Subject: Robot arm for machine tending

We run about forty machining plants and tend the machines ourselves. We want a six-axis collaborative robot arm that people can work beside. We need 500 arms a year, and our own fitters will repair them. A failed joint drive must be replaceable in half a shift with ordinary hand tools.

The arm must carry 5 kg, with the load's centre up to 150 mm ahead of the tool face and 50 mm off its axis. Reach is 785 mm from the shoulder axis to the tool face. The three large joints need at least 180°/s and the wrist joints 270°/s. The base and wrist joints must turn at least 300° each way. Repeatability should be ±0.05 mm.

Some arms stand on pedestals, others hang from a wall or ceiling. Two people must be able to lift one, so 27 kg is the limit. Coolant splashes everywhere and arms get hosed down: IP67. ISO 10218-1 and ISO/TS 15066 apply.

The base must fit a space 200 mm wide and 300 mm long, before the mating plugs. Our mounts have four M8 threads: one pair 112 mm apart, 56 mm ahead of the base axis, the other 140 mm apart, 40 mm behind it. Two 6 mm pins stand 162 mm apart across the axis. Our grippers take a 58 mm pilot, a 12 mm centre hole, six M4 threads on a 50 mm circle and a 5 mm pin on a 40 mm circle. Eight signal lines and one 6 mm air line must run inside the arm at least to the elbow.

The supply is 220 V single phase, 1.1 kW averaged over a cycle. A control cabinet may stand beside the machine and will be ordered separately. We aim to pay about €12,000 for the arm alone, and we count the cost of repairs as well as the price.

The designer's answer:

## What each joint has to hold

The worst case is the arm stretched level with the load's centre 150 mm beyond the tool face, 935 mm from the shoulder axis. I allow 3.5 kg for the upper arm at 0.165 m, 4.8 kg for the elbow at 0.35 m, 3.1 kg for the forearm at 0.62 m, 2.0 kg for the wrist at 0.70 m and 0.9 kg for the flange at 0.76 m. With 5 kg at 0.935 m that is 10.9 kg m, or 107 N m at J2. On a wall J1 carries about 110 N m, because the hand also lies to one side.

The same sum about the elbow gives J3 51 N m. J4 sees the load at √(285² + 175²) = 334 mm, which with the wrist's own weight makes 20 N m. J5 needs 16 N m and J6 2.5 N m.

## Links side by side

The reach is split into 330 mm of upper arm, 320 mm of forearm and 135 mm of hand. A forked elbow would carry the forearm on both sides, but it needs a second bearing in line, and both cheeks must be parted to free a drive. I set the upper arm beside the shoulder and elbow instead, with both seams 90 mm from the middle plane. Each joint then hangs on one bearing and opens at one seam. The elbow swings over the top through 300°. The wrist sits 125 mm to the side of the forearm's axis.

## One drive that comes out whole

A motor beside the joint with a belt would be shorter along the axis, but it widens the link and leaves a belt to maintain. I choose a coaxial cartridge: hollow strain wave reducer, frameless motor, brake and encoders in line. It is built and run in on a bench, then pushed into its link from the output side. The reducer's flange screws hold it. At J2 it measures 125 mm from output face to end plate.

The loads pick the reducers by their allowed average torque:

- J1 and J2 take size 25, good for 140 N m. Size 20 allows 64.
- J3 takes size 20 at 64 N m. Size 17 allows 39, or 51 in its high-torque form, which leaves no margin.
- J4 and J5 take size 17 at 27 and 39 N m. Size 14 allows 11.
- J6 takes size 14.

The motors must match. At J3, 0.75 N m × 120 × 0.65 efficiency gives 58 N m against 51, the tightest of the six. J4 has 26 against 20 and J5 32 against 16. J2 turns at 210°/s, or 35 rpm, so its motor runs at 4,200 rpm and may go to 4,800. Four sizes serve six joints, which keeps the fitters' stock of spares small, although J4 and J5 differ in ratio.

An arm on a wall can drop about any axis, so every joint has a spring-applied brake. J2's gives 2.5 × 120 = 300 N m at the output, against the 107 that it must hold. That is above the reducer's 217 N m peak, so the load of a brake stop at speed must be worked out.

## Knowing the angle, and feeling a person

At full reach 0.05 mm is 13 seconds of arc. Each joint therefore has one encoder ring on the motor and one on the output, read by a board between them. A joint torque sensor would feel a collision more directly, but six of them weigh on the price. The difference between the two rings and the motor current do that work.

J1, J4, J5 and J6 turn ±360°, so one turn's angle isn't enough. A counter on each board follows the output on a battery in the base while the cabinet is off.

## Hollow links at 500 a year

Milling hollow, bent links from solid wastes most of the metal, and die-casting tools for six large bodies are hard to pay back at this volume. The base and five links are cored sand castings in A356 aluminium, with 4.5 mm walls in the links and 2 mm of stock on machined seats. Midway along, the upper arm is a closed section of about 97 × 105 mm. Its modulus is roughly π × 48² × 4.5 = 32,600 mm³, so 107 N m gives 3 MPa there. Stiffness and casting set the wall. The cover openings are the softer places, and their deflection has to be measured.

Each link has an opening on its outer corner, or two in the upper arm. Through these a driver reaches the output screws, and in the elbow the fitter reaches the drives' plugs. Domed PC-ABS covers close them. Moulding suits their curved skin, and plastic saves mass. Flat plates are laser cut, and round pieces are turned from bar or tube, so neither needs a costly tool.

## Keeping coolant out

Covers sit on 2 mm silicone foam pressed to 1.25 mm. Brass sleeves carry the screw force, so neither foam nor plastic creeps under it. At J1 to J5 a face seal shuts the seam outside the reducer's screws, and a lip seal behind it runs on the reducer's body. The face seal's lip is bent by 0.8 mm and the parts can stray by 0.6 mm, so 0.2 mm remains at worst. J6 has a lip seal on the tool flange's 72 mm collar. A membrane vent in the elbow evens out the pressure when a warm arm is hosed down.

## Lines through the middle

Servo stages inside the joints would need fewer wires, but they add heat to a sealed arm and put electronics where a fitter must open it. They go in the cabinet. The price is a motor line and a signal line for every joint.

Nine lines lie round the air tube on a 4.8 mm radius, a bundle of about 13 mm. J3's cable tube has a 16 mm bore. Rubber bushes and clips grip the lines on both sides of each joint that they pass, and the lines twist freely between them. Over 100 mm a full turn takes up √(100² + 30²) − 100 = 4.4 mm of the 10 mm of slack left there. User lines and air end at a plate behind the elbow.

The harness parts at a junction under the arm's head cover. Keyed sockets there stop a plug entering the wrong line, and a fault above J3 leaves the lower loom in place.

## Base and tool face

The foot is 180 mm across, and a box behind it carries the connectors. From the front of the foot to the tip of the longest connector is 90 + 171 = 261 mm. At J2's peak of 217 N m, with the bolt pairs 96 mm apart, each M8 of the pulled pair sees 217 / 0.096 / 2 = 1.1 kN from that torque alone. The tool flange is stainless steel, because its threads are used at every gripper change and stand in coolant.

## Assembly and repair

The arm is built from the base up: cartridge into link, next link onto its output. The elbow comes with both its drives in it. Once the joints are mated the looms are threaded, one line at a time and the air tube at the end. The bushes are split and their eyes have open throats, so they go on after the plugs have passed. Then come earth wires, the base's plates, covers, the leak test and calibration.

To change a drive, the fitter opens the covers, unplugs and draws back the lines that pass through it, parts the seam and pulls the cartridge. At J2 that frees 3.5 + 4.8 + 3.1 + 2.0 + 0.9 = 14.3 kg, on a ceiling above the fitter's head. For J1, J2 and J3 the arm therefore comes off its mount once the lines are drawn back: two people hold it while a third undoes the four M8 screws. A joint whose brake or reducer has failed is tied with a strap before that. J4 is jogged to zero before any line is unplugged, because its brake holds it afterwards. The arm is laid on a bench, upper arm on top, on blocks under its castings that keep covers and connectors free. The axes of J2 and J3 then stand upright with their output screws on top, at whatever angle the joints have stopped, and the links stay where they lie when the screws come out. Two people lift one side off the other, 14.3 kg at J2 and 25.3 − 10.8 = 14.5 kg at J3.

At J1, J4 and J5 the next drive hides the output screws and has to come out first. From J4 on, no more than the forearm's 3.1 kg is therefore loose at once. The arm stays on its mount for these drives, and a second person holds the loose link.

## Check against the brief

- Payload and load centre: met for holding, on motor and reducer torque at every joint. J3 is highest, at 88% of its rating. Acceleration under load, the reducer bearings' tilting load and the motors' heat in the sealed arm are to be tested.
- Reach: met, 330 + 320 + 135 = 785 mm.
- Speed: met, 210°/s against 180 at the slowest large joint and 300°/s against 270 at the slowest wrist joint.
- Turning range: met at J1, J4 and J6, ±360° against 300°. Missed at J5 with almost any gripper: its drive turns ±360° too, but the hand has to stop short of the upper arm. With the forearm in line with the upper arm, J5 can swing a gripper longer than 320 − 135 − 93 = 92 mm into the upper arm's head. With the elbow near either end of its travel even the bare hand can strike the upper arm. The programmed path must avoid both. A person's hand or arm could be caught there, and ISO 13854 asks for a gap of 100 mm for a hand and 120 mm for an arm. The cabinet must therefore be ordered with a safety controller that works out the gap from the joint angles and the size entered for the gripper and its load. It has to stop the arm early enough to leave 120 mm before the upper arm, even while jogging; that takes some of J3's and J5's travel. The stopping travel that it has to allow for must be measured under full load before people work beside the arm. With the elbow at a right angle the bare hand still turns right round: the tool face's edge swings at √(135² + 29²) = 138 mm, which leaves 320 − 138 − 53 = 129 mm to the upper arm's side. With a gripper longer than 129 − 120 = 9 mm it no longer can. Nor can the bare hand with the forearm in line with the upper arm, where only 320 − 138 − 93 = 89 mm would be left. The brief's load, centred 150 mm ahead of the tool face, can't pass the upper arm at any bend of the elbow. That isn't settled: either the buyer agrees to less travel at J5, which is still to be asked, or the wrist moves to the forearm's other side.
- Repeatability: to be tested.
- Mass: to be weighed. The design figure is 24 kg and my link estimates add up to 25.3 kg, both under 27.
- Wall and ceiling mounting: met on torque and brakes. On a wall J1 carries 110 of its 140 N m, and its brake, the tightest, holds 300.
- Base space: met, 180 × 261 mm of 200 × 300.
- Mount and tool face: met, made to the given sizes.
- Lines and air: met, eight lines and a 6 mm tube inside as far as the elbow.
- IP67, and contact forces under the two standards: to be tested. IP67 covers immersion, so the hose needs a jet test too. Some coolants crack PC-ABS; the buyer has yet to name those in use, and the covers may need another plastic. By ISO/TS 15066 a chest may take a blow of 280 N, which with 14.3 / 2 + 5 = 12 kg allows about 0.6 m/s; at 210°/s the tool face does 2.9 m/s. The cabinet must therefore slow the arm wherever it can strike someone.
- 1.1 kW: to be tested over a real cycle. The motors are wound for the 310 V that rectified 220 V gives.
- Drive change in half a shift: to be tested, for J1, J2 and J3 with the time to take the arm down and put it back. J1 and J4 are the slow ones: for J1 the whole lower loom is drawn back and J2's drive comes out first, for J4 the drives of J6 and J5. Hexagon keys and spanners undo every fastener in the way.
- Price: not costed, nor is the cost of repairs; both need quotes. Sand castings, laser-cut plates, four drive sizes and the absence of torque sensors serve it.

Three more weak spots stay open. There are no hard stops, so the controller alone protects the looms from overwinding; before release it needs safety-rated limits, or the joints need stops. If the battery fails, a joint must be jogged back to its zero notches and its turn entered again, so the cell has to be changed before its 4 years are up. J2's reducer is rated for 87 N m at 2,000 rpm, so constant work at 107 N m cuts its life to (87/107)³, about half. Its mean torque over a real cycle must be worked out, and the buyer must be asked how many hours it has to last.

design.py (build123d, millimetres) builds the pieces and their assembly, and ends with product, the parts list, where each made piece names the folder of its shop programs. Its other words: bodies: what moves as one, the first standing still; joins: how the copies of a body hold; joints: a tree, each at 0 in the pose drawn; couples: gears, screws, belts and cables; cables: drawn only; order: each copy with the way it comes from, and how far; show: about six seconds of the product at work; stands: false if it is held, hung or bolted down; mounted: what a wall, door or bench holds; yearly: how many are made in a year; spec: the ratings, loads, sizes and flows of such a product; drives: what moves each axis; tools: tool points with their payload. Part 1 of 3:

FILE: design.py
"""Six-axis collaborative arm, 5 kg, 785 mm: six hollow drive cartridges in cast links with moulded covers."""

import math
from collections import defaultdict
from functools import cache
from typing import NamedTuple

from build123d import *


# ---------------------------------------------------------------- axes
J2_Z = 258  # shoulder axis above the floor
UPPER_ARM = 330  # J2 to J3
FOREARM = 320  # J3 to J5
WRIST_OFFSET = 125  # J6 beside J4
HAND = 135  # J5 to the tool face
J3_Z = J2_Z + UPPER_ARM
ARM_SEAM = -90  # y of the J2 and J3 faces
WRIST_SEAM = -55  # y of the J5 face
SEAM_GAP = 1  # between the two links there
NOSE = 121  # where the elbow's skin ends, ahead of J3

# ---------------------------------------------------------------- common sizes
WALL = 4.5  # cast links
STOCK = 2  # on cast faces that are machined
LEAD_IN, EDGE = 0.5, 0.3  # chamfers: where a piece goes in, and on other turned edges
PILOT_PLAY, GLUE_GAP, SLIP, CLOSE = 0.04, 0.025, 0.015, 0.01  # on the radius: a pilot in a link, a glued seat, a sliding fit, a close or pressed one
COVER_WALL = 2.5
COVER_SEAT = 1.75  # under a cover screw's head
COVER_LIP = 0.6  # a cover's skin ends in an upright land of this height, where it would run out to a feather
GATE_NOTCH, GATE_PAD = (8, 1.5), (16, 4)  # along a cover's rim and into it: the gasket's notch for the gate's vestige
COVER_FOAM, COVER_GAP = 2, 1.25  # closed-cell silicone foam under a cover: free, and squeezed
COVER_SINK, COVER_THREAD = 6.4, 6.5  # a cover screw's sunk hole, and its thread in the link
LAND, LAND_THICK = 8, 6  # ledge round a cover's opening
LUG, LUG_DEPTH = 9.5, 11  # round a cover screw
FOAM, FOAM_GAP, FOAM_WIDTH = 1.5, 1, 5.5  # the same foam under plates and wrist ring: free, squeezed; and a cover's gasket across
LEDGE = 1.5  # on which the base's plates stop
LIMITER, LIMITER_BORE, OUTLET_LIMITER = 4.6, 3.5, 4  # brass sleeves that carry a screw's force past plastic and foam
PLATE, THIN_PLATE, BOARD = 3.04, 1.52, 1.6
PITCH = {2: 0.4, 2.5: 0.45, 3: 0.5, 4: 0.7, 12: 1.5}
CLEAR = {2.5: 2.9, 3: 3.4, 4: 4.5}
CAP_HEAD, CAP_KEY, SMALL_KEY = {2.5: 4.5, 3: 5.5, 4: 7}, {2.5: 2, 3: 2.5, 4: 3}, 2
DOWEL, DOWEL_LENGTH, DOWEL_HOLE = 3, 16, 3.02
DOWEL_SLOT = 3.6  # its hole in a motor carrier or an output flange is so long along the radius: a spigot centres the piece, and the dowel only clocks it
SINK = 6.8  # countersink for ISO 10642 M3
POINT = 0.3  # a drill's point, by its diameter

# ---------------------------------------------------------------- drive cartridges
# A cartridge's origin is the seat of its reducer's flange; +z points to the output.
CARRIER_FLANGE = 4
SEAT_LENGTH = 14  # the link's bore round the carrier
SEAT_THREAD = 9
OUTPUT_FLANGE, OUTPUT_HUB, OUTPUT_PILOT = 5, 5, 2
SHAFT_FLANGE, SHAFT_SOCKET = 4, 3
BEARING_WIDTH, BEARING_SINK, JOURNAL_FIT = 7, 1.5, 0.004  # the fit, on the radius, is k5
BRAKE_LENGTH, BRAKE_SINK, BRAKE_THREAD, BRAKE_PILOT = 15, 3.5, 5.5, 1
CODE_DISC, MOTOR_RING, OUTPUT_RING = 1.5, 6, 5  # a code ring's disc, and the two rings' lengths with their hubs
READ_GAP = 1.3  # from a ring to the board: a sensor of 0.9, and 0.4 of air
SHIM, SHIM_CHOICE = 0.9, 0.8  # under each ring: the middle one of a set in steps of 0.1, and how much thinner or thicker it may be
KEEPER, KEEPER_LENGTH, KEEPER_SEAT, KEEPER_SINK, KEEPER_THREAD = 2.5, 6, 2.3, 5, 5  # two sunk screws keep the carrier on the reducer, and two the output flange
BOARD_POST, SPIDER_POST, LONG_POST = 8, 6, 16
SEAL_WIDTH = 4
FACE_SEAL, FACE_SEAL_HEIGHT = 1.75, 5  # its seat: beyond the reducer's flange, and above its track
FACE_SEAL_PRESS, FACE_SEAL_LIP = 0.2, 0.8  # its press on the radius, and how far the track bends its lip; the sizes between seat and track stray by 0.6 at most
TUBE_WALL, TUBE_STEP, TUBE_PRESS, TUBE_PLAY = 2, 0.5, 0.02, 0.05  # drawn tube, each step turned on it, and on the radius its press in the flange and its play in the tail bush
TAIL_BUSH, TAIL_LIP = 1, 0.8  # that bush's wall, and how far it stands out of the end plate
BUSH_LIP, BUSH_CATCH, END_BUSH = 2, 1, 1.5  # the throat of a bush's eye is narrower than the eye by the catch on each side
CORD, GLAND, GLAND_WIDTH = 1, 0.75, 1.3  # both O-rings of a carrier lie inside its circle of screws
PILOT_RING = -12  # where the outer one lies
RAMP, RAMP_ANGLE = 2, 15  # the link's lead-in for it
POST_ANGLE, BRAKE_ANGLE, PLUG_ANGLE, COIL_ANGLE, BAY_ANGLE = 60, 30, 120, 325, 240
SOCKET, SOCKET_PLAY = 7.2, 0.3  # a panel socket's square window
SOCKET_FRONT, SOCKET_BACK = 3, 8
SOCKET_KEYS, KEYWAY, KEY_PITCH = "ABCDE", 0.6, 1.2  # a plug enters only the socket whose keyway lies where its own rib does
NOTCH, BAY = 13, (22, 18)  # in the board for the leads; in J6's end plate for the lines from J5: across, and from which radius
PLUG_FLAT = 5  # the end plate is cut away from so far inside the signal plug, for finger and thumb
PLUG_HEIGHT = 7
LEAD_WINDOW = 6.35  # through the carrier's rim, from the end winding
SPIDER_ARM, SPIDER_RIM = 7, 5
REDUCER_THREAD = 1.5  # its tapped holes are so many diameters deep
GRUB, GRUB_INSET = (2, 4), 1.75  # set screw of a code ring, and its place from the hub's end
POST_STUD, POST_THREAD = 6, 5
STATOR_SLOTS, ROTOR_POLES = 18, 20


class Board(NamedTuple):
    name: str
    d: float
    bore: float
    posts: float  # bolt circle
    plugs: float  # radius of its two plugs
    notch: float  # radius to which the leads' notch goes
    disc: float  # of the code rings
    tracks: float  # radius midway between their two tracks, where the sensors lie
    pole_pairs: int  # on the outer, master track; the inner has one less

    master = property(lambda b: b.tracks + 1.8)  # radius of that track


LARGE_BOARD = Board("large", 76, 30, 65, 32.5, 31, 57, 24.3, 64)
SMALL_BOARD = Board("small", 57, 20, 50, 22.5, 21, 34.5, 13.5, 32)


class Size(NamedTuple):
    size: int
    flange: tuple  # reducer: diameter, thickness, bolt circle, screws, thread, screw length
    body: tuple  # diameter, depth below the seat
    output: tuple  # height of the face, diameter, bolt circle, screws, thread, screw length
    input: tuple  # height of its end, diameter, bolt circle, shaft, bore
    motor: tuple  # stator, stack, end winding, air gap's diameter, rotor's bore
    bearing: tuple  # journal, outside
    hollow: float  # the rotor shaft's bore, which lets its screws pass
    carrier: float
    brake: float
    tube: float  # the cable tube's seats, in the output flange and under the code ring
    hole: float  # cable hole in the driven link
    wall: float  # the driven link under the output screws
    board: Board

    out = property(lambda s: s.output[0])
    pilot = property(lambda s: s.output[1] + 6)  # the output flange in the driven link
    seal_z = property(lambda s: s.out - 7)
    heads = property(lambda s: s.out + OUTPUT_FLANGE + s.wall)
    pad = property(lambda s: s.output[2] / 2 + s.output[4] - 0.2)  # radius of the face under those heads
    stack_top = property(lambda s: s.input[0] - 1.5)
    stack_foot = property(lambda s: s.stack_top - s.motor[1])
    end_wall = property(lambda s: s.stack_foot - s.motor[2] - 2.5)
    rear = property(lambda s: s.end_wall - BEARING_WIDTH - BEARING_SINK)
    brake_rear = property(lambda s: s.rear - BRAKE_LENGTH)
    brake_pcd = property(lambda s: s.brake - 7)
    flats = property(lambda s: s.bearing[0] - 1.4)
    board_front = property(lambda s: s.brake_rear - BOARD_POST)
    board_rear = property(lambda s: s.board_front - BOARD)
    plate_front = property(lambda s: s.board_rear - BOARD_POST)
    plate_rear = property(lambda s: s.plate_front - THIN_PLATE)
    spider_rear = property(lambda s: s.plate_rear - SPIDER_POST - THIN_PLATE)
    tail = property(lambda s: s.spider_rear - BUSH_LIP)
    motor_hub = property(lambda s: s.flats + 2 * GRUB[1] + 0.4)  # of the code rings
    output_hub = property(lambda s: s.tube + 2 * GRUB[1] + 1)
    motor_shim = property(lambda s: (s.hollow, s.flats - 0.1))  # bore and outside
    output_shim = property(lambda s: (s.tube + 0.2, s.tube + 2))
    nose = property(lambda s: s.out + OUTPUT_FLANGE + OUTPUT_HUB)
    hub = property(lambda s: s.tube / 2 + 3)  # radii of the output flange's hub, and of the lip on which the tube stops
    mouth = property(lambda s: s.way + 0.5)
    way = property(lambda s: s.tube / 2 + TUBE_STEP - TUBE_WALL)  # radii of the tube's bore, and of its flat and its tail bush
    tail_seat = property(lambda s: s.tube / 2 - TUBE_STEP)
    tube_stop = property(lambda s: s.nose - 2)
    ring_stop = property(lambda s: s.board_rear - READ_GAP + SHIM)  # the tube's shoulder and the rotor shaft's end, on which the code rings' shims lie
    shaft_end = property(lambda s: s.board_front + READ_GAP + CODE_DISC + SHIM)
    tube_end = property(lambda s: s.plate_rear - 1.5)
    window = property(lambda s: max(s.motor[0] / 2 - 5, s.bearing[1] / 2 + 1.5))  # radii at which the leads' window begins, and at which they pass the brake
    lead = property(lambda s: s.motor[0] / 2 + 0.5)
    socket = property(lambda s: s.carrier / 2 - 6)


SIZE_25 = Size(25, (115, 9, 102, 12, 4, 20), (90, 27.5), (21, 76, 57, 12, 4, 20), (-33.5, 42, 35.5, 35, 29), (85, 18, 5.5, 63, 52), (50, 65), 45, 94, 90, 27, 40, 9.5, LARGE_BOARD)
SIZE_20 = Size(20, (95, 8, 84, 12, 3, 20), (74, 25.5), (19, 62, 46, 8, 4, 20), (-31.5, 34, 27.5, 26, 21), (70, 10, 5, 51, 42), (40, 52), 35, 78, 76, 19, 33, 9.5, LARGE_BOARD)
SIZE_17 = Size(17, (84, 7, 74, 12, 3, 16), (64, 28.5), (20, 54, 40, 12, 3, 16), (-35.5, 32, 25.5, 24, 19), (60, 10, 4.5, 44, 37), (35, 47), 31.5, 68, 66, 17, 30, 7, SMALL_BOARD)
SIZE_14 = Size(14, (74, 7, 64, 8, 3, 20), (54, 26), (19, 45, 34, 8, 3, 20), (-32.5, 27, 20.5, 18, 14), (50, 8, 4, 38, 32), (30, 42), 26.5, 58, 57, 12, 19, 11, SMALL_BOARD)


class Joint(NamedTuple):
    name: str
    size: Size
    ratio: int
    at: Location
    holder: str  # the body that carries the motor
    driven: str  # the body on the output
    range: tuple  # from the pose as drawn
    speed: int
    torque: tuple  # N m: the reducer's at 2000 rpm and its largest average; the joint's rated, which is motor x ratio x 0.65 or that average; the peak
    bush: int = 0  # bore of the harness bush behind it


def frame(origin, z, x):
    return Plane(origin, x_dir=x, z_dir=z).location


def spot(at, *point):
    return (at * Pos(*point)).position


def axis_of(at):
    return at.z_axis.direction


X, Y, Z = Vector(1, 0, 0), Vector(0, 1, 0), Vector(0, 0, 1)
J1 = Joint("J1", SIZE_25, 120, frame((0, 0, 157), Z, -Y), "base", "shoulder", (-360, 360), 240, (87, 140, 140, 217), 20)
J2 = Joint("J2", SIZE_25, 120, frame((0, ARM_SEAM - CARRIER_FLANGE, J2_Z), -Y, X), "shoulder", "upper arm", (-150, 150), 210, (87, 140, 140, 217), 14)
J3 = Joint("J3", SIZE_20, 120, frame((0, ARM_SEAM - CARRIER_FLANGE, J3_Z), -Y, Z), "elbow", "upper arm", (-240, 60), 270, (52, 64, 58, 113), 14)
J4 = Joint("J4", SIZE_17, 80, frame((156, 0, J3_Z), X, -Z), "elbow", "forearm", (-360, 360), 375, (22, 27, 26, 43), 8)  # its signal plug and its spider's throat face the elbow's cover
J5 = Joint("J5", SIZE_17, 100, frame((FOREARM, WRIST_SEAM - CARRIER_FLANGE, J3_Z), -Y, -X.rotate(Axis.Y, POST_ANGLE)), "forearm", "wrist", (-360, 360), 300, (24, 39, 32, 54), 8)
J6_CLOCK = -30  # turns the end plate's bay toward the lines from J5
J6 = Joint("J6", SIZE_14, 80, frame((FOREARM, -WRIST_OFFSET, J3_Z - 86), -Z, X.rotate(Axis.Z, J6_CLOCK)), "wrist", "flange", (-360, 360), 600, (7.8, 11, 11, 23))
JOINTS = (J1, J2, J3, J4, J5, J6)
CHAIN = ("base", "shoulder", "upper arm", "elbow", "forearm", "wrist", "flange")

# ---------------------------------------------------------------- links
# A link lies in its own XY plane, which is its plane of symmetry and the mould's parting.
# Rows fan round its inner corner: inner point, outer point, half width, and how far from the inner point it is widest.


class Seam(NamedTuple):
    name: str
    tip: tuple  # where the slanted cut leaves the skin
    angle: float  # of its normal
    screws: tuple  # along the cut and across it, on both sides
    earth: tuple = ()  # a lug in the opening for the link's earth screw: along, across, and the way its tag points

    plane = property(lambda s: Plane(s.tip, x_dir=Y.rotate(Axis.Z, s.angle), z_dir=X.rotate(Axis.Z, s.angle)))
    spots = property(lambda s: sorted({(along, side * across) for along, across in s.screws for side in (1, -1)}))


class Link(NamedTuple):
    name: str
    at: Location
    rows: tuple
    seams: tuple
    holds: tuple  # joints whose cartridge sits in it
    rides: tuple  # joints to whose output it is screwed
    bosses: tuple = ()  # tapped M4, for accessories: x, y, height of the face, diameter


SHOULDER = Link("Shoulder", frame((0, 0, J2_Z), X, Y), (
    (-64, -73, 64, -73, 64, 0.5),
    (-65, -69, 65.5, -38, 64.5, 0.5),
    (-67, -66, 67, 0, 65.5, 0.5),
    (-69.5, -64, 66, 45, 66.5, 0.51),
    (-72, -63, 52, 89, 67.5, 0.57),
    (-75, -62.5, 12, 111, 68, 0.61),
    (-79, -62, -32, 106, 67, 0.62),
    (-84, -62, -66, 82, 64, 0.55),
    (ARM_SEAM, -62, ARM_SEAM, 62, 62, 0.5),
), (Seam("Shoulder", (67, -33), 41, ((18, 25), (86, 61), (150, 48))),), (J2,), (J1,))

ARM = Link("Upper arm", frame((0, 0, J2_Z), X, Y), (
    (ARM_SEAM - SEAM_GAP, 62, ARM_SEAM - SEAM_GAP, -62, 62, 0.5),
    (-96, 62.5, -130, -62, 62, 0.5),
    (-100, 64.5, -171, -56, 62, 0.53),
    (-103, 69, -202, -25, 62, 0.55),
    (-105, 80, -212, 30, 60, 0.52),
    (-106, 108, -208, 95, 55, 0.5),
    (-106, 160, -203, 160, 52.5, 0.5),
    (-107, 220, -205, 228, 52.5, 0.5),
    (-108, 252, -213, 295, 52.5, 0.51),
    (-108, 265, -221, 360, 52.5, 0.58),
    (-107, 272, -208, 406, 52.5, 0.65),
    (-104, 275.5, -172, 423.5, 52.5, 0.66),
    (-99, 277, -130, 411, 52.5, 0.45),
    (ARM_SEAM - SEAM_GAP, UPPER_ARM - 52.5, ARM_SEAM - SEAM_GAP, UPPER_ARM + 52.5, 52.5, 0.5),
), (Seam("Arm foot", (-208, 84), 207, ((14, 0), (70, 52.5), (140, 39.5))), Seam("Arm head", (-209, 258), 160, ((-34, 28), (-82, 47), (-168.5, 0)))),  # the head's last screw, behind the crown, holds the cover's tip on its gasket
    (), (J2, J3), ((-155, 151, 58.5, 9), (-155, 151, -58.5, 9)))

ELBOW = Link("Elbow", frame((0, 0, J3_Z), Z, X), (
    (52, ARM_SEAM, -52, ARM_SEAM, 52, 0.5),
    (52, -78, -52, -48, 52, 0.5),
    (54, -66, -52, -5, 52, 0.5),
    (57, -59, -48, 35, 52, 0.52),
    (61, -55, -24, 64, 52, 0.55),
    (67, -52.5, 15, 72, 51.5, 0.55),
    (78, -51, 58, 64, 51, 0.53),
    (97, -50.5, 93, 55, 50.5, 0.51),
    (NOSE, -50, NOSE, 50, 50, 0.5),
), (Seam("Elbow", (72, 60), 98, ((34, 23), (92, 27)), earth=(66, -27, 0)),), (J3, J4), (), ((94, 0, 52.5, 10), (94, 0, -52.5, 10)))

FORE = Link("Forearm", frame((FOREARM, 0, J3_Z), Z, X), (
    (-177, -50, -177, 50, 50, 0.5),
    (-138, -48, -141, 52, 49.5, 0.5),
    (-102, -39, -110, 61, 49, 0.5),
    (-76, -29.5, -70, 73, 48, 0.5),
    (-59, -28, -22, 80, 47, 0.5),
    (-50.5, -32.5, 22, 68, 46, 0.52),
    (-47, -39.5, 45, 32, 46, 0.52),
    (-46, -47, 49, -13, 45.5, 0.5),
    (-45.5, WRIST_SEAM, 45.5, WRIST_SEAM, 45.5, 0.5),
), (Seam("Forearm", (-48, 78), 40.5, ((-24, 30), (-108, 36)), earth=(-33, 26, -50)),), (J5,), (J4,), ((-33, 26, 49, 10),))

WRIST_HUB = WRIST_OFFSET + WRIST_SEAM - SEAM_GAP
WRIST = Link("Wrist", frame((FOREARM, -WRIST_OFFSET, J3_Z), X, Y), (
    (41, -87, -41, -87, 41, 0.5),
    (41.5, -72, -45, -58, 42, 0.5),
    (43, -59, -48, -25, 43, 0.5),
    (46, -51, -47, 10, 43.5, 0.52),
    (50, -47.5, -31, 37, 44, 0.55),
    (55, -46, 0, 46, 45, 0.53),
    (61, -45.5, 35, 46, 45.5, 0.5),
    (WRIST_HUB, -45.5, WRIST_HUB, 45.5, 45.5, 0.5),
), (Seam("Wrist", (-43, -73), 151, ((-17, 17), (-69, 38), (-131, 0))),), (J6,), (J5,))  # the last screw, behind the crown, holds the cover's tip on its gasket
LINKS = (SHOULDER, ARM, ELBOW, FORE, WRIST)

BOSS_DEPTH, BOSS_THREAD = 11, 6
BOSS_BLEND = 2  # round the foot of the upper arm's tall bosses
SEAM_PAD = (9, 34)  # along the axis, and round it
SHOULDER_PADS, SHOULDER_STUD = ((-84, 7, 64.5), (-84, 7, -64.5)), (-79, 38, 66, 9, 20)  # beside J2's seam
ELBOW_PAD = (57, -83)  # beside J3's
ZERO_WIDTH, ZERO_DEPTH, ZERO_LENGTH = 2, 0.5, 4  # a notch on each side of a seam; a 2 mm blade drops into both at the joint's zero
ZERO_SIDES = {"J1": Y, "J4": Y, "J5": X, **dict.fromkeys(("J2", "J3"), X.rotate(Axis.Y, -45))}
VENT, VENT_PAD, VENT_THREAD = (76, 0, -52), 26, 12
OUTLET_X, OUTLET_Y, OUTLET = -55, 20, (34, 66)  # pad behind the elbow
OUTLET_SPARE, OUTLET_USER, OUTLET_AIR = 24, 0, -20  # heights from J3
BLANK, BLANK_HEIGHT, BLANK_HOLE = 16, 1.8, 10  # the dome that closes the spare port
OUTLET_WINDOWS, OUTLET_WALL = (24, 19), 6
OUTLET_SCREWS = [(side * 12, high) for side in (1, -1) for high in (28, -28.5)]

# ---------------------------------------------------------------- rings and tool flange, along their joint's axis from the reducer's seat
BASE_RING = (9.5, 28, 125.5, 128)  # from, to, and the diameters there
BASE_SPIGOT = (23, 118)  # the shoulder in that ring: from, diameter
FOREARM_RING = (-34, -13, 100)
FOREARM_SPIGOT, FOREARM_RING_LIP = (-19, 94), 6
RING_GLUE = 0.05  # between those spigots and their rings
WRIST_RING = (2, 18, 82)
WRIST_RING_LIP = 2
COLLAR, COLLAR_SEAL = (13.5, 32, 72), 78
TOOL_FACE = HAND - (J3_Z - J6.at.position.Z)
TOOL_PILOT, TOOL_BORE, TOOL_DOWEL = 58, (12, 6), (5, 6, 40)
TOOL_THREADS = (4, 11, 50, 6)  # M4 x 11 on 50, six
TOOL_SINK = 6
MARK_WIDTH, MARK_DEPTH, MARK_ENDS = 4.8, 1, (13, 22.5)  # zero mark across wrist ring and collar
COLLAR_MARK = (20.7, 23)  # it stops short of the seal's lip

# ---------------------------------------------------------------- base
FOOT, NECK, BASE_HEIGHT = 180, 124, 165
BOX_REAR, BOX_EDGE, BOX_BLEND = -143, 5, 20
BOX_WIDTH = 120
DRAFT = 1
BASE_WALL, FOOT_RING, BOX_FLOOR, REAR_WALL = 5, 13, 5, 13
FLOOR_BOLTS = [(56, 56), (56, -56), (-40, 70), (-40, -70)]  # M8
FLOOR_HOLE, FLOOR_SEAT, POCKET = 9, 11, 16.5  # the seats are spot-faced for ISO 7089 washers; with their draft the pockets run higher up the cone
FLOOR_PINS, FLOOR_PIN = [(0, 81), (0, -81)], (6, 8)  # 6 H7 x 8, for one round and one diamond pin in the mount
BOTTOM_PLATE, BOTTOM_OPENING, BOTTOM_SCREWS = 144, 124, (133, 8)
REAR_PLATE, REAR_CORNER, REAR_OPENING, REAR_Z = (108, 152), 5, (90, 132), 82.5
REAR_SCREWS = [(across, REAR_Z + side * rise) for side in (1, -1) for across, rise in ((49.5, 23), (49.5, 70), (0, 70), (-49.5, 70), (-49.5, 23))]
POWER_AT, SIGNAL_AT, USER_AT, AIR_AT = (24, 47.5), (-24, 47.5), (30, 105), (-30, 105)  # on the connector plate
EARTH_AT, BATTERY_AT = (0, 114), (0, 66)  # studs behind that plate
EARTH_BAR, EARTH_BAR_SINK, EARTH_PITCH = (42, 14, 8), 8, 14  # cast into the window's head: width, drop and thickness; its face behind the plate; between its screws
CELL, CELL_PLUG = (14.5, 50.5), (6, 4, 7)  # ER14505, and the plug on its end
PANEL_NUT, LOCK_WASHER = 3, 0.5
PANEL_RING, PANEL_COLLAR = 1, (5, 1.5)  # a fitting's O-ring, and the collar that holds it: so much wider than its thread; and that collar's height
BOTTOM_RECESS, PLATE_THREAD = PLATE + FOAM_GAP + 0.2, 5
RECESS_PLAY = 0.3


class Connector(NamedTuple):
    flange: tuple  # across corners, height
    barrel: tuple
    rings: tuple  # further hexagons: from, to
    thread: float
    tail: float
    nut: float
    insert: float
    pins: tuple  # rings of contacts: radius, count
    contact: float = 1.6


POWER_CONNECTOR = Connector((46, 5), (34, 28), ((15, 20),), 30, 14, 34, 26, ((0, 1), (5.2, 8), (10.4, 16)))
SIGNAL_CONNECTOR = POWER_CONNECTOR._replace(pins=((0, 1), (2.75, 6), (5.5, 12), (8.25, 18), (11, 24)), contact=1)
BASE_USER = Connector((21, 3), (17, 21), ((11, 14),), 16, 14, 19, 12, ((3.5, 8),))
ELBOW_USER = Connector((21, 2), (17, 8), (), 16, 14, 19, 12, ((3.5, 8),))
AIR_THREAD, AIR_HEX, AIR_OUT, AIR_IN = 12, 14, 12, 15  # bulkhead union for a 6 mm tube


class Terminal(NamedTuple):
    ring: float
    hole: float
    thick: float
    barrel: float
    length: float

    end = property(lambda t: (t.length, 0, t.barrel / 2 + 0.1))  # where its wire leaves


EARTH_TERMINAL, EARTH_TAG = Terminal(8, 4.3, 0.8, 4.6, 17), Terminal(5.5, 3.2, 0.5, 2.6, 10)
EARTH_BESIDE, EARTH_LUG = 4.2, 11  # a link's own earth screw: so far outside the face for the output screws, or on a lug of that width
EARTH_SCREW, WRIST_EARTH_SCREW = 6, 5  # its length; the wrist's is shorter, to stay clear of the output flange behind the thinner cast wall


class Clip(NamedTuple):
    bore: float
    wall: float
    width: float
    reach: float
    screw: float

    eye = property(lambda c: frame((c.reach, 0, c.bore / 2 + c.wall), -Y, X))


LEAD_CLIP, CELL_CLIP = Clip(6.6, 0.8, 6, 7.5, 2.5), Clip(CELL[0], 1.2, 12, 14.5, 4)

# ---------------------------------------------------------------- harness
BUNDLE_BEND, BUNDLE_RING, OUTER_RING = 21, 4.8, 7.5  # bend radius; nine lines lie on this radius round the air tube, and J2's two outside them
SIGNAL_LINE, MOTOR_LINE, LARGE_MOTOR_LINE, USER_LINE, AIR_TUBE, EARTH_CORE, THIN_LEAD = 3, 3, 3.5, 3.5, 6, 1.6, 1.2
EARTH_WIRE, BATTERY_LEAD, EARTH_LOOP = 2.5, 2, -102  # in the base; and how far forward the earth wires hang
RING_LINES = ("J4 motor", "J3 motor", "user", "J3 signal", "J4 signal", "J5 signal", "J6 signal", "J6 motor", "J5 motor")
BRACKET_WIDTH, BRACKET_HEEL, BRACKET_TOE = 31, 10, 4.5  # the foot, either side of its screws
BRACKET_EYE, BRACKET_BEND, BRACKET_SLOT = 19, 1.6, (7.3, 8.9)
JUNCTION, JUNCTION_RING, JUNCTION_RIM, JUNCTION_PITCH = 56, 24, 30.5, 30  # on J3's bracket: height, radius of the sockets, outer radius, and degrees between two sockets
JUNCTION_SLOT, JUNCTION_CHEEK = 4, 25  # by which a line enters its socket's window; radius of the cheek that makes up for the eye's throat
LINE_KEYS = {"J4": "B", "J5": "C", "J6": "D", "user": "E"}  # the others have A

UP, DOWN = (Align.CENTER, Align.CENTER, Align.MIN), (Align.CENTER, Align.CENTER, Align.MAX)


# ================================================================ shapes that many pieces use
def eased(corners):
    """An outline whose corners (r, z, chamfer) are broken."""
    points = []
    for k, (r, z, *edge) in enumerate(corners):
        here = Vector(r, z)
        ways = [Vector(corners[n][:2]) - here for n in (k - 1, (k + 1) % len(corners))]
        points += [here + way.normalized() * edge[0] for way in ways] if edge else [here]
    return [(round(p.X, 4), round(p.Y, 4)) for p in points]


def half_section(corners):
    """The face that turns about z into a round piece."""
    return Face(Wire.make_polygon([(r, 0, z) for r, z in eased(corners)]))


def spun(*corners):
    return Solid.revolve(half_section(corners), 360, Axis.Z)


def sleeve(inner, outer, z0, z1):
    return spun((inner / 2, z0), (outer / 2, z0), (outer / 2, z1), (inner / 2, z1))


def drilled(d, depth, pilot, beyond):
    """A blind hole below the origin: finished to depth."""
    end = -depth - beyond
    return spun((0, 1), (d / 2, 1), (d / 2, -depth), (pilot / 2, -depth), (pilot / 2, end), (0, end - POINT * pilot))


def tapped(m, depth):
    return drilled(m, depth, m - PITCH[m], 2 * PITCH[m])


def reamed(d, depth):
    return drilled(d, depth, round(d) - 0.2, 1)


def circle_of(pcd, count, start=None, z=0):
    """Places on a bolt circle; unless told otherwise, a dowel at angle 0 falls between two of them."""
    start = 180 / count if start is None else start
    return [Pos(0, 0, z) * Rot(0, 0, start + 360 * k / count) * Pos(pcd / 2, 0, 0) for k in range(count)]


FLIP = Rot(180, 0, 0)
TRACKS = {"J1": BASE_HEIGHT - J1.at.position.Z, "J4": NOSE - J4.at.position.X}  # the machined faces on which the face seals run; the others lie under the carrier's flange
SPIGOTS = {"J1": BASE_SPIGOT, "J4": FOREARM_SPIGOT}


def track(joint):
    return TRACKS.get(joint.name, -CARRIER_FLANGE)


def zero_notch():
    """The origin lies on a rim; x points away from the axis, and z across the seam."""
    with BuildPart() as notch:
        with BuildSketch(Plane.XY.offset(-ZERO_LENGTH)):
            SlotCenterPoint((4, 0), (ZERO_WIDTH / 2 - ZERO_DEPTH, 0), ZERO_WIDTH)
        extrude(amount=ZERO_LENGTH + 1)
    return notch.part


# ================================================================ sculpted bodies
def faired(rows):
    """Rows at even steps on a cubic spline through the given ones."""
    steps = [math.dist(a[:2], b[:2]) / 2 + math.dist(a[2:4], b[2:4]) for a, b in zip(rows, rows[1:])]
    rates = [[(v - u) / h for u, v in zip(a, b)] for a, b, h in zip(rows, rows[1:], steps)]
    slopes = [rates[0], *rates]
    for _ in range(20):
        for k, (g, h) in enumerate(zip(steps, steps[1:]), 1):
            slopes[k] = [(3 * (h * p + g * q) - h * a - g * b) / (2 * (g + h)) for p, q, a, b in zip(rates[k - 1], rates[k], slopes[k - 1], slopes[k + 1])]
    out, count = [], 2 * len(rows)
    for i in range(count):
        s, k = i * sum(steps) / (count - 1), 0
        while k < len(steps) - 1 and s > steps[k]:
            s, k = s - steps[k], k + 1
        t, h = s / steps[k], steps[k]
        out.append([(1 + 2 * t) * (1 - t) ** 2 * a + t * (1 - t) ** 2 * h * p + t * t * (3 - 2 * t) * b + t * t * (t - 1) * h * q for a, b, p, q in zip(rows[k], rows[k + 1], slopes[k], slopes[k + 1])])
    return out


def oval(inner, outer, widest, half):
    """A link's section: two half ellipses that meet where it is widest."""
    edges, step = [], math.pi / 8
    for tip, way in ((inner, 1), (outer, -1)):
        points = [widest + (tip - widest) * math.sin(k * step) + Z * (way * half * math.cos(k * step)) for k in range(9)]
        edges.append(Edge.make_spline(points, [(tip - widest) * step, (widest - tip) * step], parameters=list(range(9)), scale=False))
    return Wire(edges)


@cache
def flowing(rows, wall=0):
    """A link's outer body or, with a wall, the room inside it."""
    rows, sections = faired(rows), []
    for k, row in enumerate(rows):
        before, after = rows[max(k - 1, 0)], rows[min(k + 1, len(rows) - 1)]
        inner, outer = Vector(row[0:2]), Vector(row[2:4])
        across, widest, tips = (outer - inner).normalized(), inner + (outer - inner) * row[5], []
        for point, i, inward in ((inner, 0, across), (outer, 2, -across)):
            normal = (Vector(after[i:i + 2]) - Vector(before[i:i + 2])).cross(Z).normalized()
            lean = normal.dot(inward)
            tips.append(point + (inward / abs(lean) if k in (0, len(rows) - 1) else normal * math.copysign(1, lean)) * wall)
        span = tips[1] - tips[0]
        sections.append(oval(*tips, tips[0] + span * ((widest - tips[0]).dot(span) / span.dot(span)), row[4] - wall))
    return Solid.make_loft(sections)


def within(link, joint):
    """Where a joint's cartridge lies in a link's own frame."""
    return link.at.inverse() * joint.at


def slab(low, high):
    return Solid.make_box(900, 900, high - low, Plane((-450, -450, low)))


@cache
def cap(link, seam, wall=0, low=0):
    """What the seam cuts off a link, in the cover's own frame."""
    return flowing(link.rows, wall).moved(seam.plane.offset(COVER_GAP).location.inverse()) & slab(low, 200)


@cache
def rim(link, seam, inset):
    """Points round a cover's edge, so far inside it."""
    edge = cap(link, seam).faces().filter_by(GeomType.PLANE).sort_by(SortBy.AREA)[-1].outer_wire()
    points = [edge.position_at(k / 48) for k in range(48)]
    middle = sum(points, Vector()) / len(points)
    normals = [(points[(k + 1) % 48] - points[k - 1]).cross(Z).normalized() for k in range(48)]
    return [p + n * math.copysign(inset, n.dot(middle - p)) for p, n in zip(points, normals)]


def outline(link, seam, inset):
    return Face(Wire([Edge.make_spline(rim(link, seam, inset), periodic=True)]))


def to_rim(link, seam, spot):
    """The shortest way from a spot to a cover's edge."""
    return outline(link, seam, 0).outer_wire().closest_points(spot)[0] - spot


def lugs(link, seam, width=LUG, past=2, spots=()):
    """A round-ended tongue from the cover's edge to each of its screws, or to other spots."""
    with BuildSketch() as tongues:
        for spot in map(Vector, spots or seam.spots):
            way = to_rim(link, seam, spot)
            SlotCenterPoint(spot + way.normalized() * (way.length + past) / 2, spot, width)
    return tongues.sketch


@cache
def opening(link, seam, inset):
    """The clear way in under a cover."""
    with BuildSketch() as way:
        add(outline(link, seam, inset))
        add(lugs(link, seam), mode=Mode.SUBTRACT)
    return way.sketch


@cache
def cored_opening(link, seam):
    """That way through the land, less the earth screw's lug."""
    with BuildSketch() as way:
        add(opening(link, seam, LAND))
        if seam.earth:
            add(lugs(link, seam, EARTH_LUG, spots=[seam.earth[:2]]), mode=Mode.SUBTRACT)
    return way.sketch


def boss(x, y, top, d, depth=BOSS_DEPTH):
    """A drafted boss along the pull, which also thickens the wall inward."""
    side = math.copysign(1, top)
    return spun((0, 0), (d / 2, 0), (d / 2 + 0.7, 3 - depth), (d / 2 - 0.3, -depth), (0, -depth)).moved(frame((x, y, top), Z * side, X))


def drive_seat(s):
    """What is machined where a cartridge sits: counterbore, bore, blind threads and dowel hole."""
    (d, _, pcd, count, m, _), face, r = s.flange, -CARRIER_FLANGE, s.carrier / 2
    with BuildPart() as cut:
        revolve(half_section([(0, 12), (d / 2 + 0.4, 12), (d / 2 + 0.4, face), (r + RAMP * math.tan(math.radians(RAMP_ANGLE)), face), (r, face - RAMP), (r, face - SEAT_LENGTH - 1), (0, face - SEAT_LENGTH - 1)]), Axis.Z)
        with Locations(*circle_of(pcd, count, z=face)):
            add(tapped(m, SEAT_THREAD))
        with Locations((pcd / 2, 0, face)):
            add(reamed(DOWEL_HOLE, 6))
    return cut.part


def output_steps(joint):
    """The driven link's bores, from its mouth inward: diameter, and the height at which each ends."""
    s, mouth = joint.size, SPIGOTS.get(joint.name, [track(joint)])[0]
    d, thick, pcd, _, m, _ = s.flange
    steps = {SEAL_SEAT: (d + 2 * FACE_SEAL, track(joint) + FACE_SEAL_HEIGHT), "room for the reducer's flange": (d + 1.5, thick + 1), "room for its screws": (pcd + CAP_HEAD[m] + 2, s.seal_z),
             "seal seat": (s.body[0] + 2 * SEAL_WIDTH, s.seal_z + SEAL_WIDTH), "room behind the seal": (s.body[0] + 2, s.out - OUTPUT_PILOT), "pilot": (s.pilot, s.out + OUTPUT_FLANGE), "cable hole": (s.hole, s.heads)}
    return {name: (d, end) for name, (d, end) in steps.items() if end > mouth}


def cored_steps(joint):
    return [step for name, step in output_steps(joint).items() if name not in (SEAL_SEAT, "room behind the seal")]


SEAL_SEAT, CHAMFERED = "face seal's seat", ("seal seat", "pilot", "cable hole")


def output_seat(joint):
    """What is machined where a link sits on an output: room for the reducer, seal seats, pilot, cable hole, and the face and holes for its screws."""
    s, corners, z = joint.size, [(0, -40)], -40
    for name, (d, end) in output_steps(joint).items():
        if name == SEAL_SEAT:  # its lead-in lies at the link's rim, and leaves the bent lip room
            corners += [(d / 2 + LEAD_IN + SEAM_GAP, z), (d / 2 + LEAD_IN + SEAM_GAP, track(joint)), (d / 2, track(joint) + SEAM_GAP + LEAD_IN), (d / 2, end)]
        else:
            corners += [(d / 2, z, LEAD_IN) if name in CHAMFERED else (d / 2, z), (d / 2, end)]
        z = end
    with BuildPart() as cut:
        revolve(half_section([*corners, (s.pad + 0.2, z), (s.pad + 0.2, z + STOCK), (0, z + STOCK)]), Axis.Z)
        with Locations(*circle_of(s.output[2], s.output[3], z=s.out)):
            Cylinder(CLEAR[s.output[4]] / 2, s.heads - s.out + 1, align=UP)
        with Locations((s.output[2] / 2, 0, s.out)):
            Cylinder(DOWEL_HOLE / 2, s.heads - s.out + 1, align=UP)
    return cut.part


def drive_boss(joint):
    """The cast ring that takes a cartridge."""
    s = joint.size
    back = NOSE - 7 - J4.at.position.X if joint is J4 else -CARRIER_FLANGE - SEAT_LENGTH
    return sleeve(0, s.flange[0] + 36, back, 10)


def drive_core(s):
    """The cored way for a cartridge."""
    back = -CARRIER_FLANGE - SEAT_LENGTH
    return spun((0, 12), (s.carrier / 2 - STOCK, 12), (s.carrier / 2 - STOCK, back), (s.carrier / 2 + 1.5, back), (s.carrier / 2 + 1.5, s.tail, 2), (0, s.tail))


def output_boss(s):
    """The cast wall behind an output, with the pad for its screws."""
    r = s.flange[0] / 2 + 3
    return spun((0, -40), (r + 19, -40), (r + 19, s.out - 10), (r, s.heads - 1), (s.pad, s.heads - 1), (s.pad, s.heads + STOCK - 0.5), (0, s.heads + STOCK - 0.5))


def output_core(joint):
    corners, z = [(0, -40)], -40
    for d, end in cored_steps(joint):
        end = end + STOCK + 1 if d == joint.size.hole else end - STOCK
        corners += [(d / 2 - STOCK, z), (d / 2 - STOCK, end)]
        z = end
    return spun(*corners, (0, z))


OUTLET_FACE = frame((OUTLET_X, OUTLET_Y, 0), -X, -Y)  # in the elbow's frame


def earth_place(joint, side):
    """On the wall behind an output, where the tag lies along the rim; and the wall's thickness."""
    s, axis = joint.size, axis_of(joint.at)
    return frame(spot(joint.at, 0, 0, s.heads - 1) + side * (s.pad + EARTH_BESIDE), axis, side.cross(axis)), s.wall - 1


def earth_lug(link):
    """In the cover's opening and faced with its land, where a drive would hide that wall from the driver."""
    seam, = link.seams
    return link.at * seam.plane.location * Pos(*seam.earth[:2]) * Rot(0, 0, seam.earth[2]), LAND_THICK


EARTHS = {"Shoulder": earth_place(J1, Y.rotate(Axis.Z, 30)), "Upper arm": earth_place(J3, -X), "Elbow": earth_lug(ELBOW), "Forearm": earth_lug(FORE), "Wrist": earth_place(J5, Z)}


def zero_place(link, joint):
    """Where a joint's zero notch lies on a link's rim."""
    at, side = within(link, joint), Plane(link.at).to_local_coords(link.at.position + ZERO_SIDES[joint.name])
    middle, radius = min((((Vector(row[:2]) + Vector(row[2:4])) / 2, row[4]) for row in (link.rows[0], link.rows[-1])), key=lambda end: (end[0] - at.position).length)
    return frame(middle + side * radius, axis_of(at) * (1 if joint in link.holds else -1), side)


@cache
def room(link):
    """A link's core: its hollow, the way in under each cover, and the rough bores."""
    with BuildPart() as core:
        add(flowing(link.rows, WALL))
        for seam in link.seams:
            at = seam.plane.location
            add(slab(-LAND_THICK, 200).moved(at), mode=Mode.SUBTRACT)
            extrude(at * Pos(0, 0, -LUG_DEPTH) * lugs(link, seam, LUG - 0.4, 12), LUG_DEPTH, seam.plane.z_dir, mode=Mode.SUBTRACT)
            extrude(at * Pos(0, 0, -LAND_THICK - 1) * cored_opening(link, seam), LAND_THICK + 2, seam.plane.z_dir)
        for spot in link.bosses:
            add(boss(*spot), mode=Mode.SUBTRACT)
        for joint in link.holds:
            add(drive_boss(joint).moved(within(link, joint)), mode=Mode.SUBTRACT)
        for joint in link.rides:
            add(output_boss(joint.size).moved(within(link, joint)), mode=Mode.SUBTRACT)
        for joint in link.holds:
            add(drive_core(joint.size).moved(within(link, joint)))
        for joint in link.rides:
            add(output_core(joint).moved(within(link, joint)))
        if link is ELBOW:
            with BuildSketch(Plane(OUTLET_FACE).offset(-OUTLET_WALL)):
                SlotCenterToCenter(-2 * OUTLET_AIR, 20, rotation=90)
            extrude(amount=-22)
    return core.part


@cache
def shell(link):
    """A link's outside with what is cast on it, before the covers are cut off."""
    with BuildPart() as body:
        add(flowing(link.rows))
        for spot in link.bosses:
            add(boss(*spot))
            if link is ARM:
                fillet(body.edges(Select.NEW), BOSS_BLEND)
        if link is SHOULDER:
            add(boss(*SHOULDER_STUD))
            for x, y, top in SHOULDER_PADS:
                with BuildSketch(Plane(frame((x, y, top), Z * top, X))):
                    RectangleRounded(*SEAM_PAD, 2)
                extrude(amount=-9, taper=-3)
        if link is ELBOW:
            add(boss(*VENT, VENT_PAD))
            for (x, y), (width, height), depth in ((ELBOW_PAD, SEAM_PAD, -12), ((OUTLET_X, OUTLET_Y), OUTLET, 30)):
                lean = height / 2 * math.tan(math.radians(1.5))
                with BuildSketch(Plane.YZ.offset(x)):
                    with Locations((y, 0)):
                        Polygon(*[(side * (width / 2 + lean * (not z)), side * z * height / 2) for side in (1, -1) for z in (-1, 0, 1)], align=None)
                    fillet([v for v in vertices() if abs(v.Y) > 1], min(width / 4, 4))
                extrude(amount=depth)
    return body.part


@cache
def housing(link):
    """What all links share: the cored shell, cut off under its covers, with its seats and threads."""
    with BuildPart() as part:
        add(shell(link))
        for joint, (low, d), high in ((J1, BASE_SPIGOT, BASE_RING[1]), (J4, FOREARM_SPIGOT, FOREARM_RING[1])):
            if joint in link.rides:
                add(spun((0, low), (d / 2 - RING_GLUE, low, LEAD_IN), (d / 2 - RING_GLUE, high), (0, high)).moved(within(link, joint)))
        if J4 in link.holds:
            add(sleeve(0, J4.size.flange[0], NOSE - J4.at.position.X, -CARRIER_FLANGE).moved(within(link, J4)))
        for seam in link.seams:
            add(slab(0, 200).moved(seam.plane.location), mode=Mode.SUBTRACT)
        add(room(link), mode=Mode.SUBTRACT)
        for joint in link.holds:
            add(drive_seat(joint.size).moved(within(link, joint)), mode=Mode.SUBTRACT)
        for joint in link.rides:
            add(output_seat(joint).moved(within(link, joint)), mode=Mode.SUBTRACT)
        with Locations(*[seam.plane.location * Pos(*spot) for seam in link.seams for spot in seam.spots]):
            add(tapped(3, COVER_THREAD), mode=Mode.SUBTRACT)
        for x, y, top, _ in link.bosses:
            add(tapped(4, BOSS_THREAD).moved(frame((x, y, top), Z * top, X)), mode=Mode.SUBTRACT)
        with Locations(*[zero_place(link, joint) for joint in link.holds + link.rides if joint.name in ZERO_SIDES]):
            add(zero_notch(), mode=Mode.SUBTRACT)
        earth, wall = EARTHS[link.name]
        with Locations(link.at.inverse() * earth):
            Hole(1.5, wall + 0.5)
    return part.part


# ================================================================ links
def make_shoulder():
    return housing(SHOULDER)


def make_upper_arm():
    return housing(ARM)


def make_elbow():
    with BuildPart() as elbow:
        add(housing(ELBOW))
        with BuildSketch(Plane(OUTLET_FACE)):
            for high, d in zip((OUTLET_USER, OUTLET_AIR), OUTLET_WINDOWS):
                with Locations((0, high)):
                    Circle(d / 2)
        extrude(amount=-14, mode=Mode.SUBTRACT)
        with Locations(*[OUTLET_FACE * Pos(*spot) for spot in OUTLET_SCREWS]):
            add(tapped(3, 7.5), mode=Mode.SUBTRACT)
        with Locations(VENT):
            Cylinder(VENT_THREAD / 2, 14, align=UP, mode=Mode.SUBTRACT)
    return elbow.part


def make_forearm():
    return housing(FORE)


def make_wrist():
    return housing(WRIST)


@cache
def lipped_cap(link, seam):
    with BuildPart() as dome:
        add(cap(link, seam, low=COVER_LIP))
        extrude(dome.faces().sort_by(Axis.Z)[0], COVER_LIP, -Z)
    return dome.part


def cover_foot(link, seam):
    return lipped_cap(link, seam).faces().sort_by(Axis.Z)[0]


def gate_place(link, seam):
    """On a cover's rim, where it is widest."""
    return Pos(max(rim(link, seam, 0), key=lambda point: point.Y).X, cover_foot(link, seam).bounding_box().max.Y)


def cover_hollow(link, seam):
    with BuildPart() as hollow:
        add(cap(link, seam, COVER_WALL))
        extrude(Pos(0, 0, -1) * lugs(link, seam, LUG, 4), 45, Z, taper=-DRAFT, mode=Mode.SUBTRACT)
        with BuildSketch() as pad:
            with Locations(gate_place(link, seam)):
                SlotOverall(GATE_PAD[0], 2 * GATE_PAD[1])
        extrude(Pos(0, 0, -1) * pad.sketch, 45, Z, taper=-DRAFT, mode=Mode.SUBTRACT)
    return hollow.part


def cover_dome(link, seam):
    """A cover's outside, with its sunk screw holes."""
    with BuildPart() as dome:
        add(lipped_cap(link, seam))
        with BuildSketch(Plane.XY.offset(COVER_SEAT)):
            for spot in map(Vector, seam.spots):
                way = to_rim(link, seam, spot)
                if way.length < COVER_SINK:  # it opens outward, where only a sliver of wall would stand
                    SlotCenterPoint(spot + way / 2, spot, COVER_SINK)
                else:
                    with Locations(spot):
                        Circle(COVER_SINK / 2)
        extrude(amount=40, taper=-DRAFT, mode=Mode.SUBTRACT)
        with Locations(*seam.spots):
            Cylinder(LIMITER / 2, COVER_SEAT, align=UP, mode=Mode.SUBTRACT)
    return dome.part


def make_cover(link, seam):
    """A moulded dome on a link's outer corner; its rim lies on z = 0."""
    with BuildPart() as cover:
        add(cover_dome(link, seam))
        add(cover_hollow(link, seam), mode=Mode.SUBTRACT)
    return cover.part

def make_cover_gasket(link, seam):
    with BuildPart() as gasket:
        with BuildSketch():
            add(cover_foot(link, seam))
            add(opening(link, seam, FOAM_WIDTH), mode=Mode.SUBTRACT)
            with Locations(*seam.spots):
                Circle(LIMITER / 2 + 0.1, mode=Mode.SUBTRACT)
            with Locations(gate_place(link, seam)):
                RectangleRounded(GATE_NOTCH[0], 2 * GATE_NOTCH[1], 1, mode=Mode.SUBTRACT)
        extrude(amount=COVER_FOAM)
    return gasket.part


# ================================================================ base
def pocket_places():
    return [frame((x, y, FLOOR_SEAT), Z, (x, y, 0)) for x, y in FLOOR_BOLTS]


def base_block(inset, rear, top):
    """Cone and box with the blend between them, so far inside the base's skin."""
    lean, flare, half = math.tan(math.radians(DRAFT)), (FOOT - NECK) / 2 / BASE_HEIGHT, BOX_WIDTH / 2 - inset
    low, high = -8, top + 8  # the blend runs out beyond both ends
    with BuildPart() as block:
        with BuildSketch(Plane.YZ):
            Polygon((low * lean - half, low), (half - low * lean, low), (half - high * lean, high), (high * lean - half, high), align=None)
        extrude(amount=rear)
        with Locations((0, 0, low)):
            Cone(FOOT / 2 - inset - flare * low, FOOT / 2 - inset - flare * high, high - low, align=UP)
        fillet([e for e in block.edges() if e.geom_type != GeomType.LINE and e.bounding_box().size.Z > top / 2], BOX_BLEND + inset)
        add(slab(0, top), mode=Mode.INTERSECT)
    return block.part


@cache
def base_shell(rear=BOX_REAR):
    half = BOX_WIDTH / 2 - BASE_HEIGHT * math.tan(math.radians(DRAFT))
    with BuildPart() as edges:  # what rounding takes off the box's upper edges, as far as the neck
        with BuildSketch(Plane.YZ):
            with Locations((0, BASE_HEIGHT - BOX_EDGE + 0.5)):
                Rectangle(FOOT, BOX_EDGE, align=(Align.CENTER, Align.MIN))
            with Locations((0, BASE_HEIGHT + 0.02)):
                RectangleRounded(2 * half + 0.16, 4 * BOX_EDGE, BOX_EDGE, align=(Align.CENTER, Align.MAX), mode=Mode.SUBTRACT)
        extrude(amount=rear - 1)
        Cone(FOOT / 2 + 0.1, NECK - FOOT / 2 + 0.1, 2 * BASE_HEIGHT, align=UP, mode=Mode.SUBTRACT)
    with BuildPart() as body:
        add(base_block(0, rear, BASE_HEIGHT))
        add(edges.part, mode=Mode.SUBTRACT)
        for at in pocket_places():
            with BuildSketch(Plane(at)) as pocket:
                SlotCenterPoint((10, 0), (0, 0), POCKET)
            extrude(pocket.sketch, BASE_HEIGHT, taper=-DRAFT, mode=Mode.SUBTRACT)
    return body.part


REAR_FACE = frame((BOX_REAR + PLATE, 0, 0), -X, -Y)  # the connector plate's inner face
EARTH_FACE = REAR_FACE * Pos(0, REAR_Z + (REAR_OPENING[1] - EARTH_BAR[1]) / 2, -EARTH_BAR_SINK)
BASE_EARTHS = {name: (EARTH_FACE * Pos(side * EARTH_PITCH, 0) * Rot(0, 0, -90), m) for name, side, m in (("incoming", 1, 4), ("J1", 0, 3), ("plate", -1, 4))}  # a screw for each wire


def earth_bar(stock=0):
    width, drop, thick = EARTH_BAR
    with BuildPart() as bar:
        with BuildSketch(Plane(EARTH_FACE).offset(stock)):
            with Locations((0, -drop / 2)):
                RectangleRounded(width, BASE_HEIGHT - EARTH_FACE.position.Z + drop / 2, 3, align=(Align.CENTER, Align.MIN))
        extrude(amount=-thick - stock)
    return bar.part


@cache
def base_room():
    with BuildPart() as core:
        add(base_block(BASE_WALL, BOX_REAR + REAR_WALL, BASE_HEIGHT - BASE_WALL))
        add(slab(-1, BOX_FLOOR), mode=Mode.SUBTRACT)
        Cylinder(FOOT / 2 - BASE_WALL, FOOT_RING, align=UP, mode=Mode.SUBTRACT)
        with Locations(*FLOOR_BOLTS):
            Cylinder(POCKET / 2 + BASE_WALL, BASE_HEIGHT, align=UP, mode=Mode.SUBTRACT)
        add(sleeve(0, NECK + 2, -CARRIER_FLANGE - SEAT_LENGTH, 10).moved(J1.at), mode=Mode.SUBTRACT)
        add(drive_core(J1.size).moved(J1.at))
        Cylinder(BOTTOM_OPENING / 2, FOOT_RING + 1, align=UP)
        with BuildSketch(Plane(REAR_FACE).offset(PLATE)):
            with Locations((0, REAR_Z)):
                RectangleRounded(*REAR_OPENING, 6)
        extrude(amount=-REAR_WALL - 1)
        add(earth_bar(), mode=Mode.SUBTRACT)
    return core.part


BASE_ZERO = frame(ZERO_SIDES["J1"] * NECK / 2 + Z * BASE_HEIGHT, Z, ZERO_SIDES["J1"])


def make_base():
    with BuildPart() as base:
        add(base_shell())
        add(base_room(), mode=Mode.SUBTRACT)
        add(drive_seat(J1.size).moved(J1.at), mode=Mode.SUBTRACT)
        with Locations(*FLOOR_BOLTS):
            Cylinder(FLOOR_HOLE / 2, FLOOR_SEAT + 1, align=UP, mode=Mode.SUBTRACT)
        with Locations(*[Pos(*where) * FLIP for where in FLOOR_PINS]):
            add(reamed(*FLOOR_PIN), mode=Mode.SUBTRACT)
        with Locations(BASE_ZERO):
            add(zero_notch(), mode=Mode.SUBTRACT)
        for inset, deeper in ((-RECESS_PLAY, 0), (LEDGE - RECESS_PLAY, FOAM_GAP)):  # for a plate, and for its gasket
            Cylinder(BOTTOM_PLATE / 2 - inset, BOTTOM_RECESS - FOAM_GAP + deeper, align=UP, mode=Mode.SUBTRACT)
            with BuildSketch(Plane(REAR_FACE).offset(-deeper)):
                with Locations((0, REAR_Z)):
                    RectangleRounded(REAR_PLATE[0] - 2 * inset, REAR_PLATE[1] - 2 * inset, REAR_CORNER + RECESS_PLAY)
            extrude(amount=PLATE + deeper, mode=Mode.SUBTRACT)
        with Locations(*[at * FLIP for at in circle_of(*BOTTOM_SCREWS, z=BOTTOM_RECESS)]):
            add(tapped(3, PLATE_THREAD), mode=Mode.SUBTRACT)
        with Locations(*[REAR_FACE * Pos(x, y, -FOAM_GAP) for x, y in REAR_SCREWS]):
            add(tapped(3, PLATE_THREAD), mode=Mode.SUBTRACT)
        for at, m in BASE_EARTHS.values():
            with Locations(at):
                Hole(m / 2, EARTH_BAR[2] + 0.5)
    return base.part


def make_bottom_plate():
    with BuildPart() as plate:
        Cylinder(BOTTOM_PLATE / 2, PLATE, align=UP)
        with Locations(*circle_of(*BOTTOM_SCREWS, z=PLATE)):
            CounterSinkHole(CLEAR[3] / 2, SINK / 2, counter_sink_angle=90)
    return plate.part


def make_bottom_gasket():
    with BuildPart() as gasket:
        with BuildSketch():
            Circle(BOTTOM_PLATE / 2 - LEDGE)
            Circle(BOTTOM_OPENING / 2 - 1, mode=Mode.SUBTRACT)
            with Locations(*circle_of(*BOTTOM_SCREWS)):
                Circle(CLEAR[3] / 2, mode=Mode.SUBTRACT)
        extrude(amount=FOAM)
    return gasket.part


def make_connector_plate():
    with BuildPart() as plate:
        with BuildSketch():
            with Locations((0, REAR_Z)):
                RectangleRounded(*REAR_PLATE, REAR_CORNER)
            for spots, d in (((POWER_AT, SIGNAL_AT), POWER_CONNECTOR.thread + 0.4), ((USER_AT,), BASE_USER.thread + 0.4), ((AIR_AT,), AIR_THREAD + 0.4), ((EARTH_AT, BATTERY_AT), 4)):
                with Locations(*spots):
                    Circle(d / 2, mode=Mode.SUBTRACT)
        extrude(amount=PLATE)
        with Locations(*[(x, y, PLATE) for x, y in REAR_SCREWS]):
            CounterSinkHole(CLEAR[3] / 2, SINK / 2, counter_sink_angle=90)
    return plate.part


def make_connector_gasket():
    with BuildPart() as gasket:
        with BuildSketch():
            with Locations((0, REAR_Z)):
                RectangleRounded(*(side - 2 * LEDGE for side in REAR_PLATE), REAR_CORNER)
                RectangleRounded(*REAR_OPENING, 6, mode=Mode.SUBTRACT)
            with Locations(*REAR_SCREWS):
                Circle(CLEAR[3] / 2, mode=Mode.SUBTRACT)
        extrude(amount=FOAM)
    return gasket.part


def outlet_sheet(thickness, holes, screw_hole):
    with BuildPart() as sheet:
        with BuildSketch():
            RectangleRounded(*OUTLET, 4)
            for high, d in zip((OUTLET_USER, OUTLET_AIR, OUTLET_SPARE), holes):
                with Locations((0, high)):
                    Circle(d / 2, mode=Mode.SUBTRACT)
            with Locations(*OUTLET_SCREWS):
                Circle(screw_hole / 2, mode=Mode.SUBTRACT)
        extrude(amount=thickness)
    return sheet.part


def make_outlet_plate():
    return outlet_sheet(PLATE, (ELBOW_USER.thread + 0.4, AIR_THREAD + 0.4, BLANK_HOLE), LIMITER)


def make_outlet_gasket():
    return outlet_sheet(FOAM, OUTLET_WINDOWS, LIMITER + 0.2)


# ================================================================ rings and tool flange
def face_seal_seat(joint, low):
    """The corners of a ring's bore, from the reducer's flange out to its end."""
    r, floor = joint.size.flange[0] / 2, track(joint) + FACE_SEAL_HEIGHT
    return [(r + 0.75, floor), (r + FACE_SEAL, floor), (r + FACE_SEAL, low, LEAD_IN)]


def base_ring_section():
    """It shrouds J1's flange screws and carries both its seals."""
    (low, high, d_low, d_high), s = BASE_RING, J1.size
    mouth, seal, lip, spigot = s.flange[0] / 2 + 0.75, s.body[0] / 2 + SEAL_WIDTH, s.body[0] / 2 + 1, BASE_SPIGOT[1] / 2
    return [(d_low / 2, low, LEAD_IN), (d_high / 2, high), (spigot, high, LEAD_IN), (spigot, s.seal_z + SEAL_WIDTH + 2), (lip, s.seal_z + SEAL_WIDTH + 2),
            (lip, s.seal_z + SEAL_WIDTH), (seal, s.seal_z + SEAL_WIDTH), (seal, s.seal_z, LEAD_IN), (mouth, s.seal_z), *face_seal_seat(J1, low)]


def forearm_ring_section():
    """It closes the gap round the elbow's snout, and carries J4's face seal."""
    (low, high, d), spigot, lip = FOREARM_RING, FOREARM_SPIGOT[1] / 2, J4.size.flange[0] / 2 + 0.75
    return [(d / 2, low, EDGE), (d / 2, high), (spigot, high, LEAD_IN), (spigot, low + FOREARM_RING_LIP), (lip, low + FOREARM_RING_LIP), *face_seal_seat(J4, low)]


def wrist_ring_section():
    """It shrouds J6's flange screws, which hold it by its lip, and carries the collar's seal."""
    (low, high, d), (flange, thick, *_), lip = WRIST_RING, J6.size.flange, J6.size.body[0] / 2 + 0.5
    return [(d / 2, low), (d / 2, high, EDGE), (COLLAR_SEAL / 2, high, EDGE), (COLLAR_SEAL / 2, high - SEAL_WIDTH), (flange / 2, high - SEAL_WIDTH), (flange / 2, thick + WRIST_RING_LIP),
            (lip, thick + WRIST_RING_LIP), (lip, thick), (flange / 2 + PILOT_PLAY, thick), (flange / 2 + PILOT_PLAY, low, LEAD_IN)]
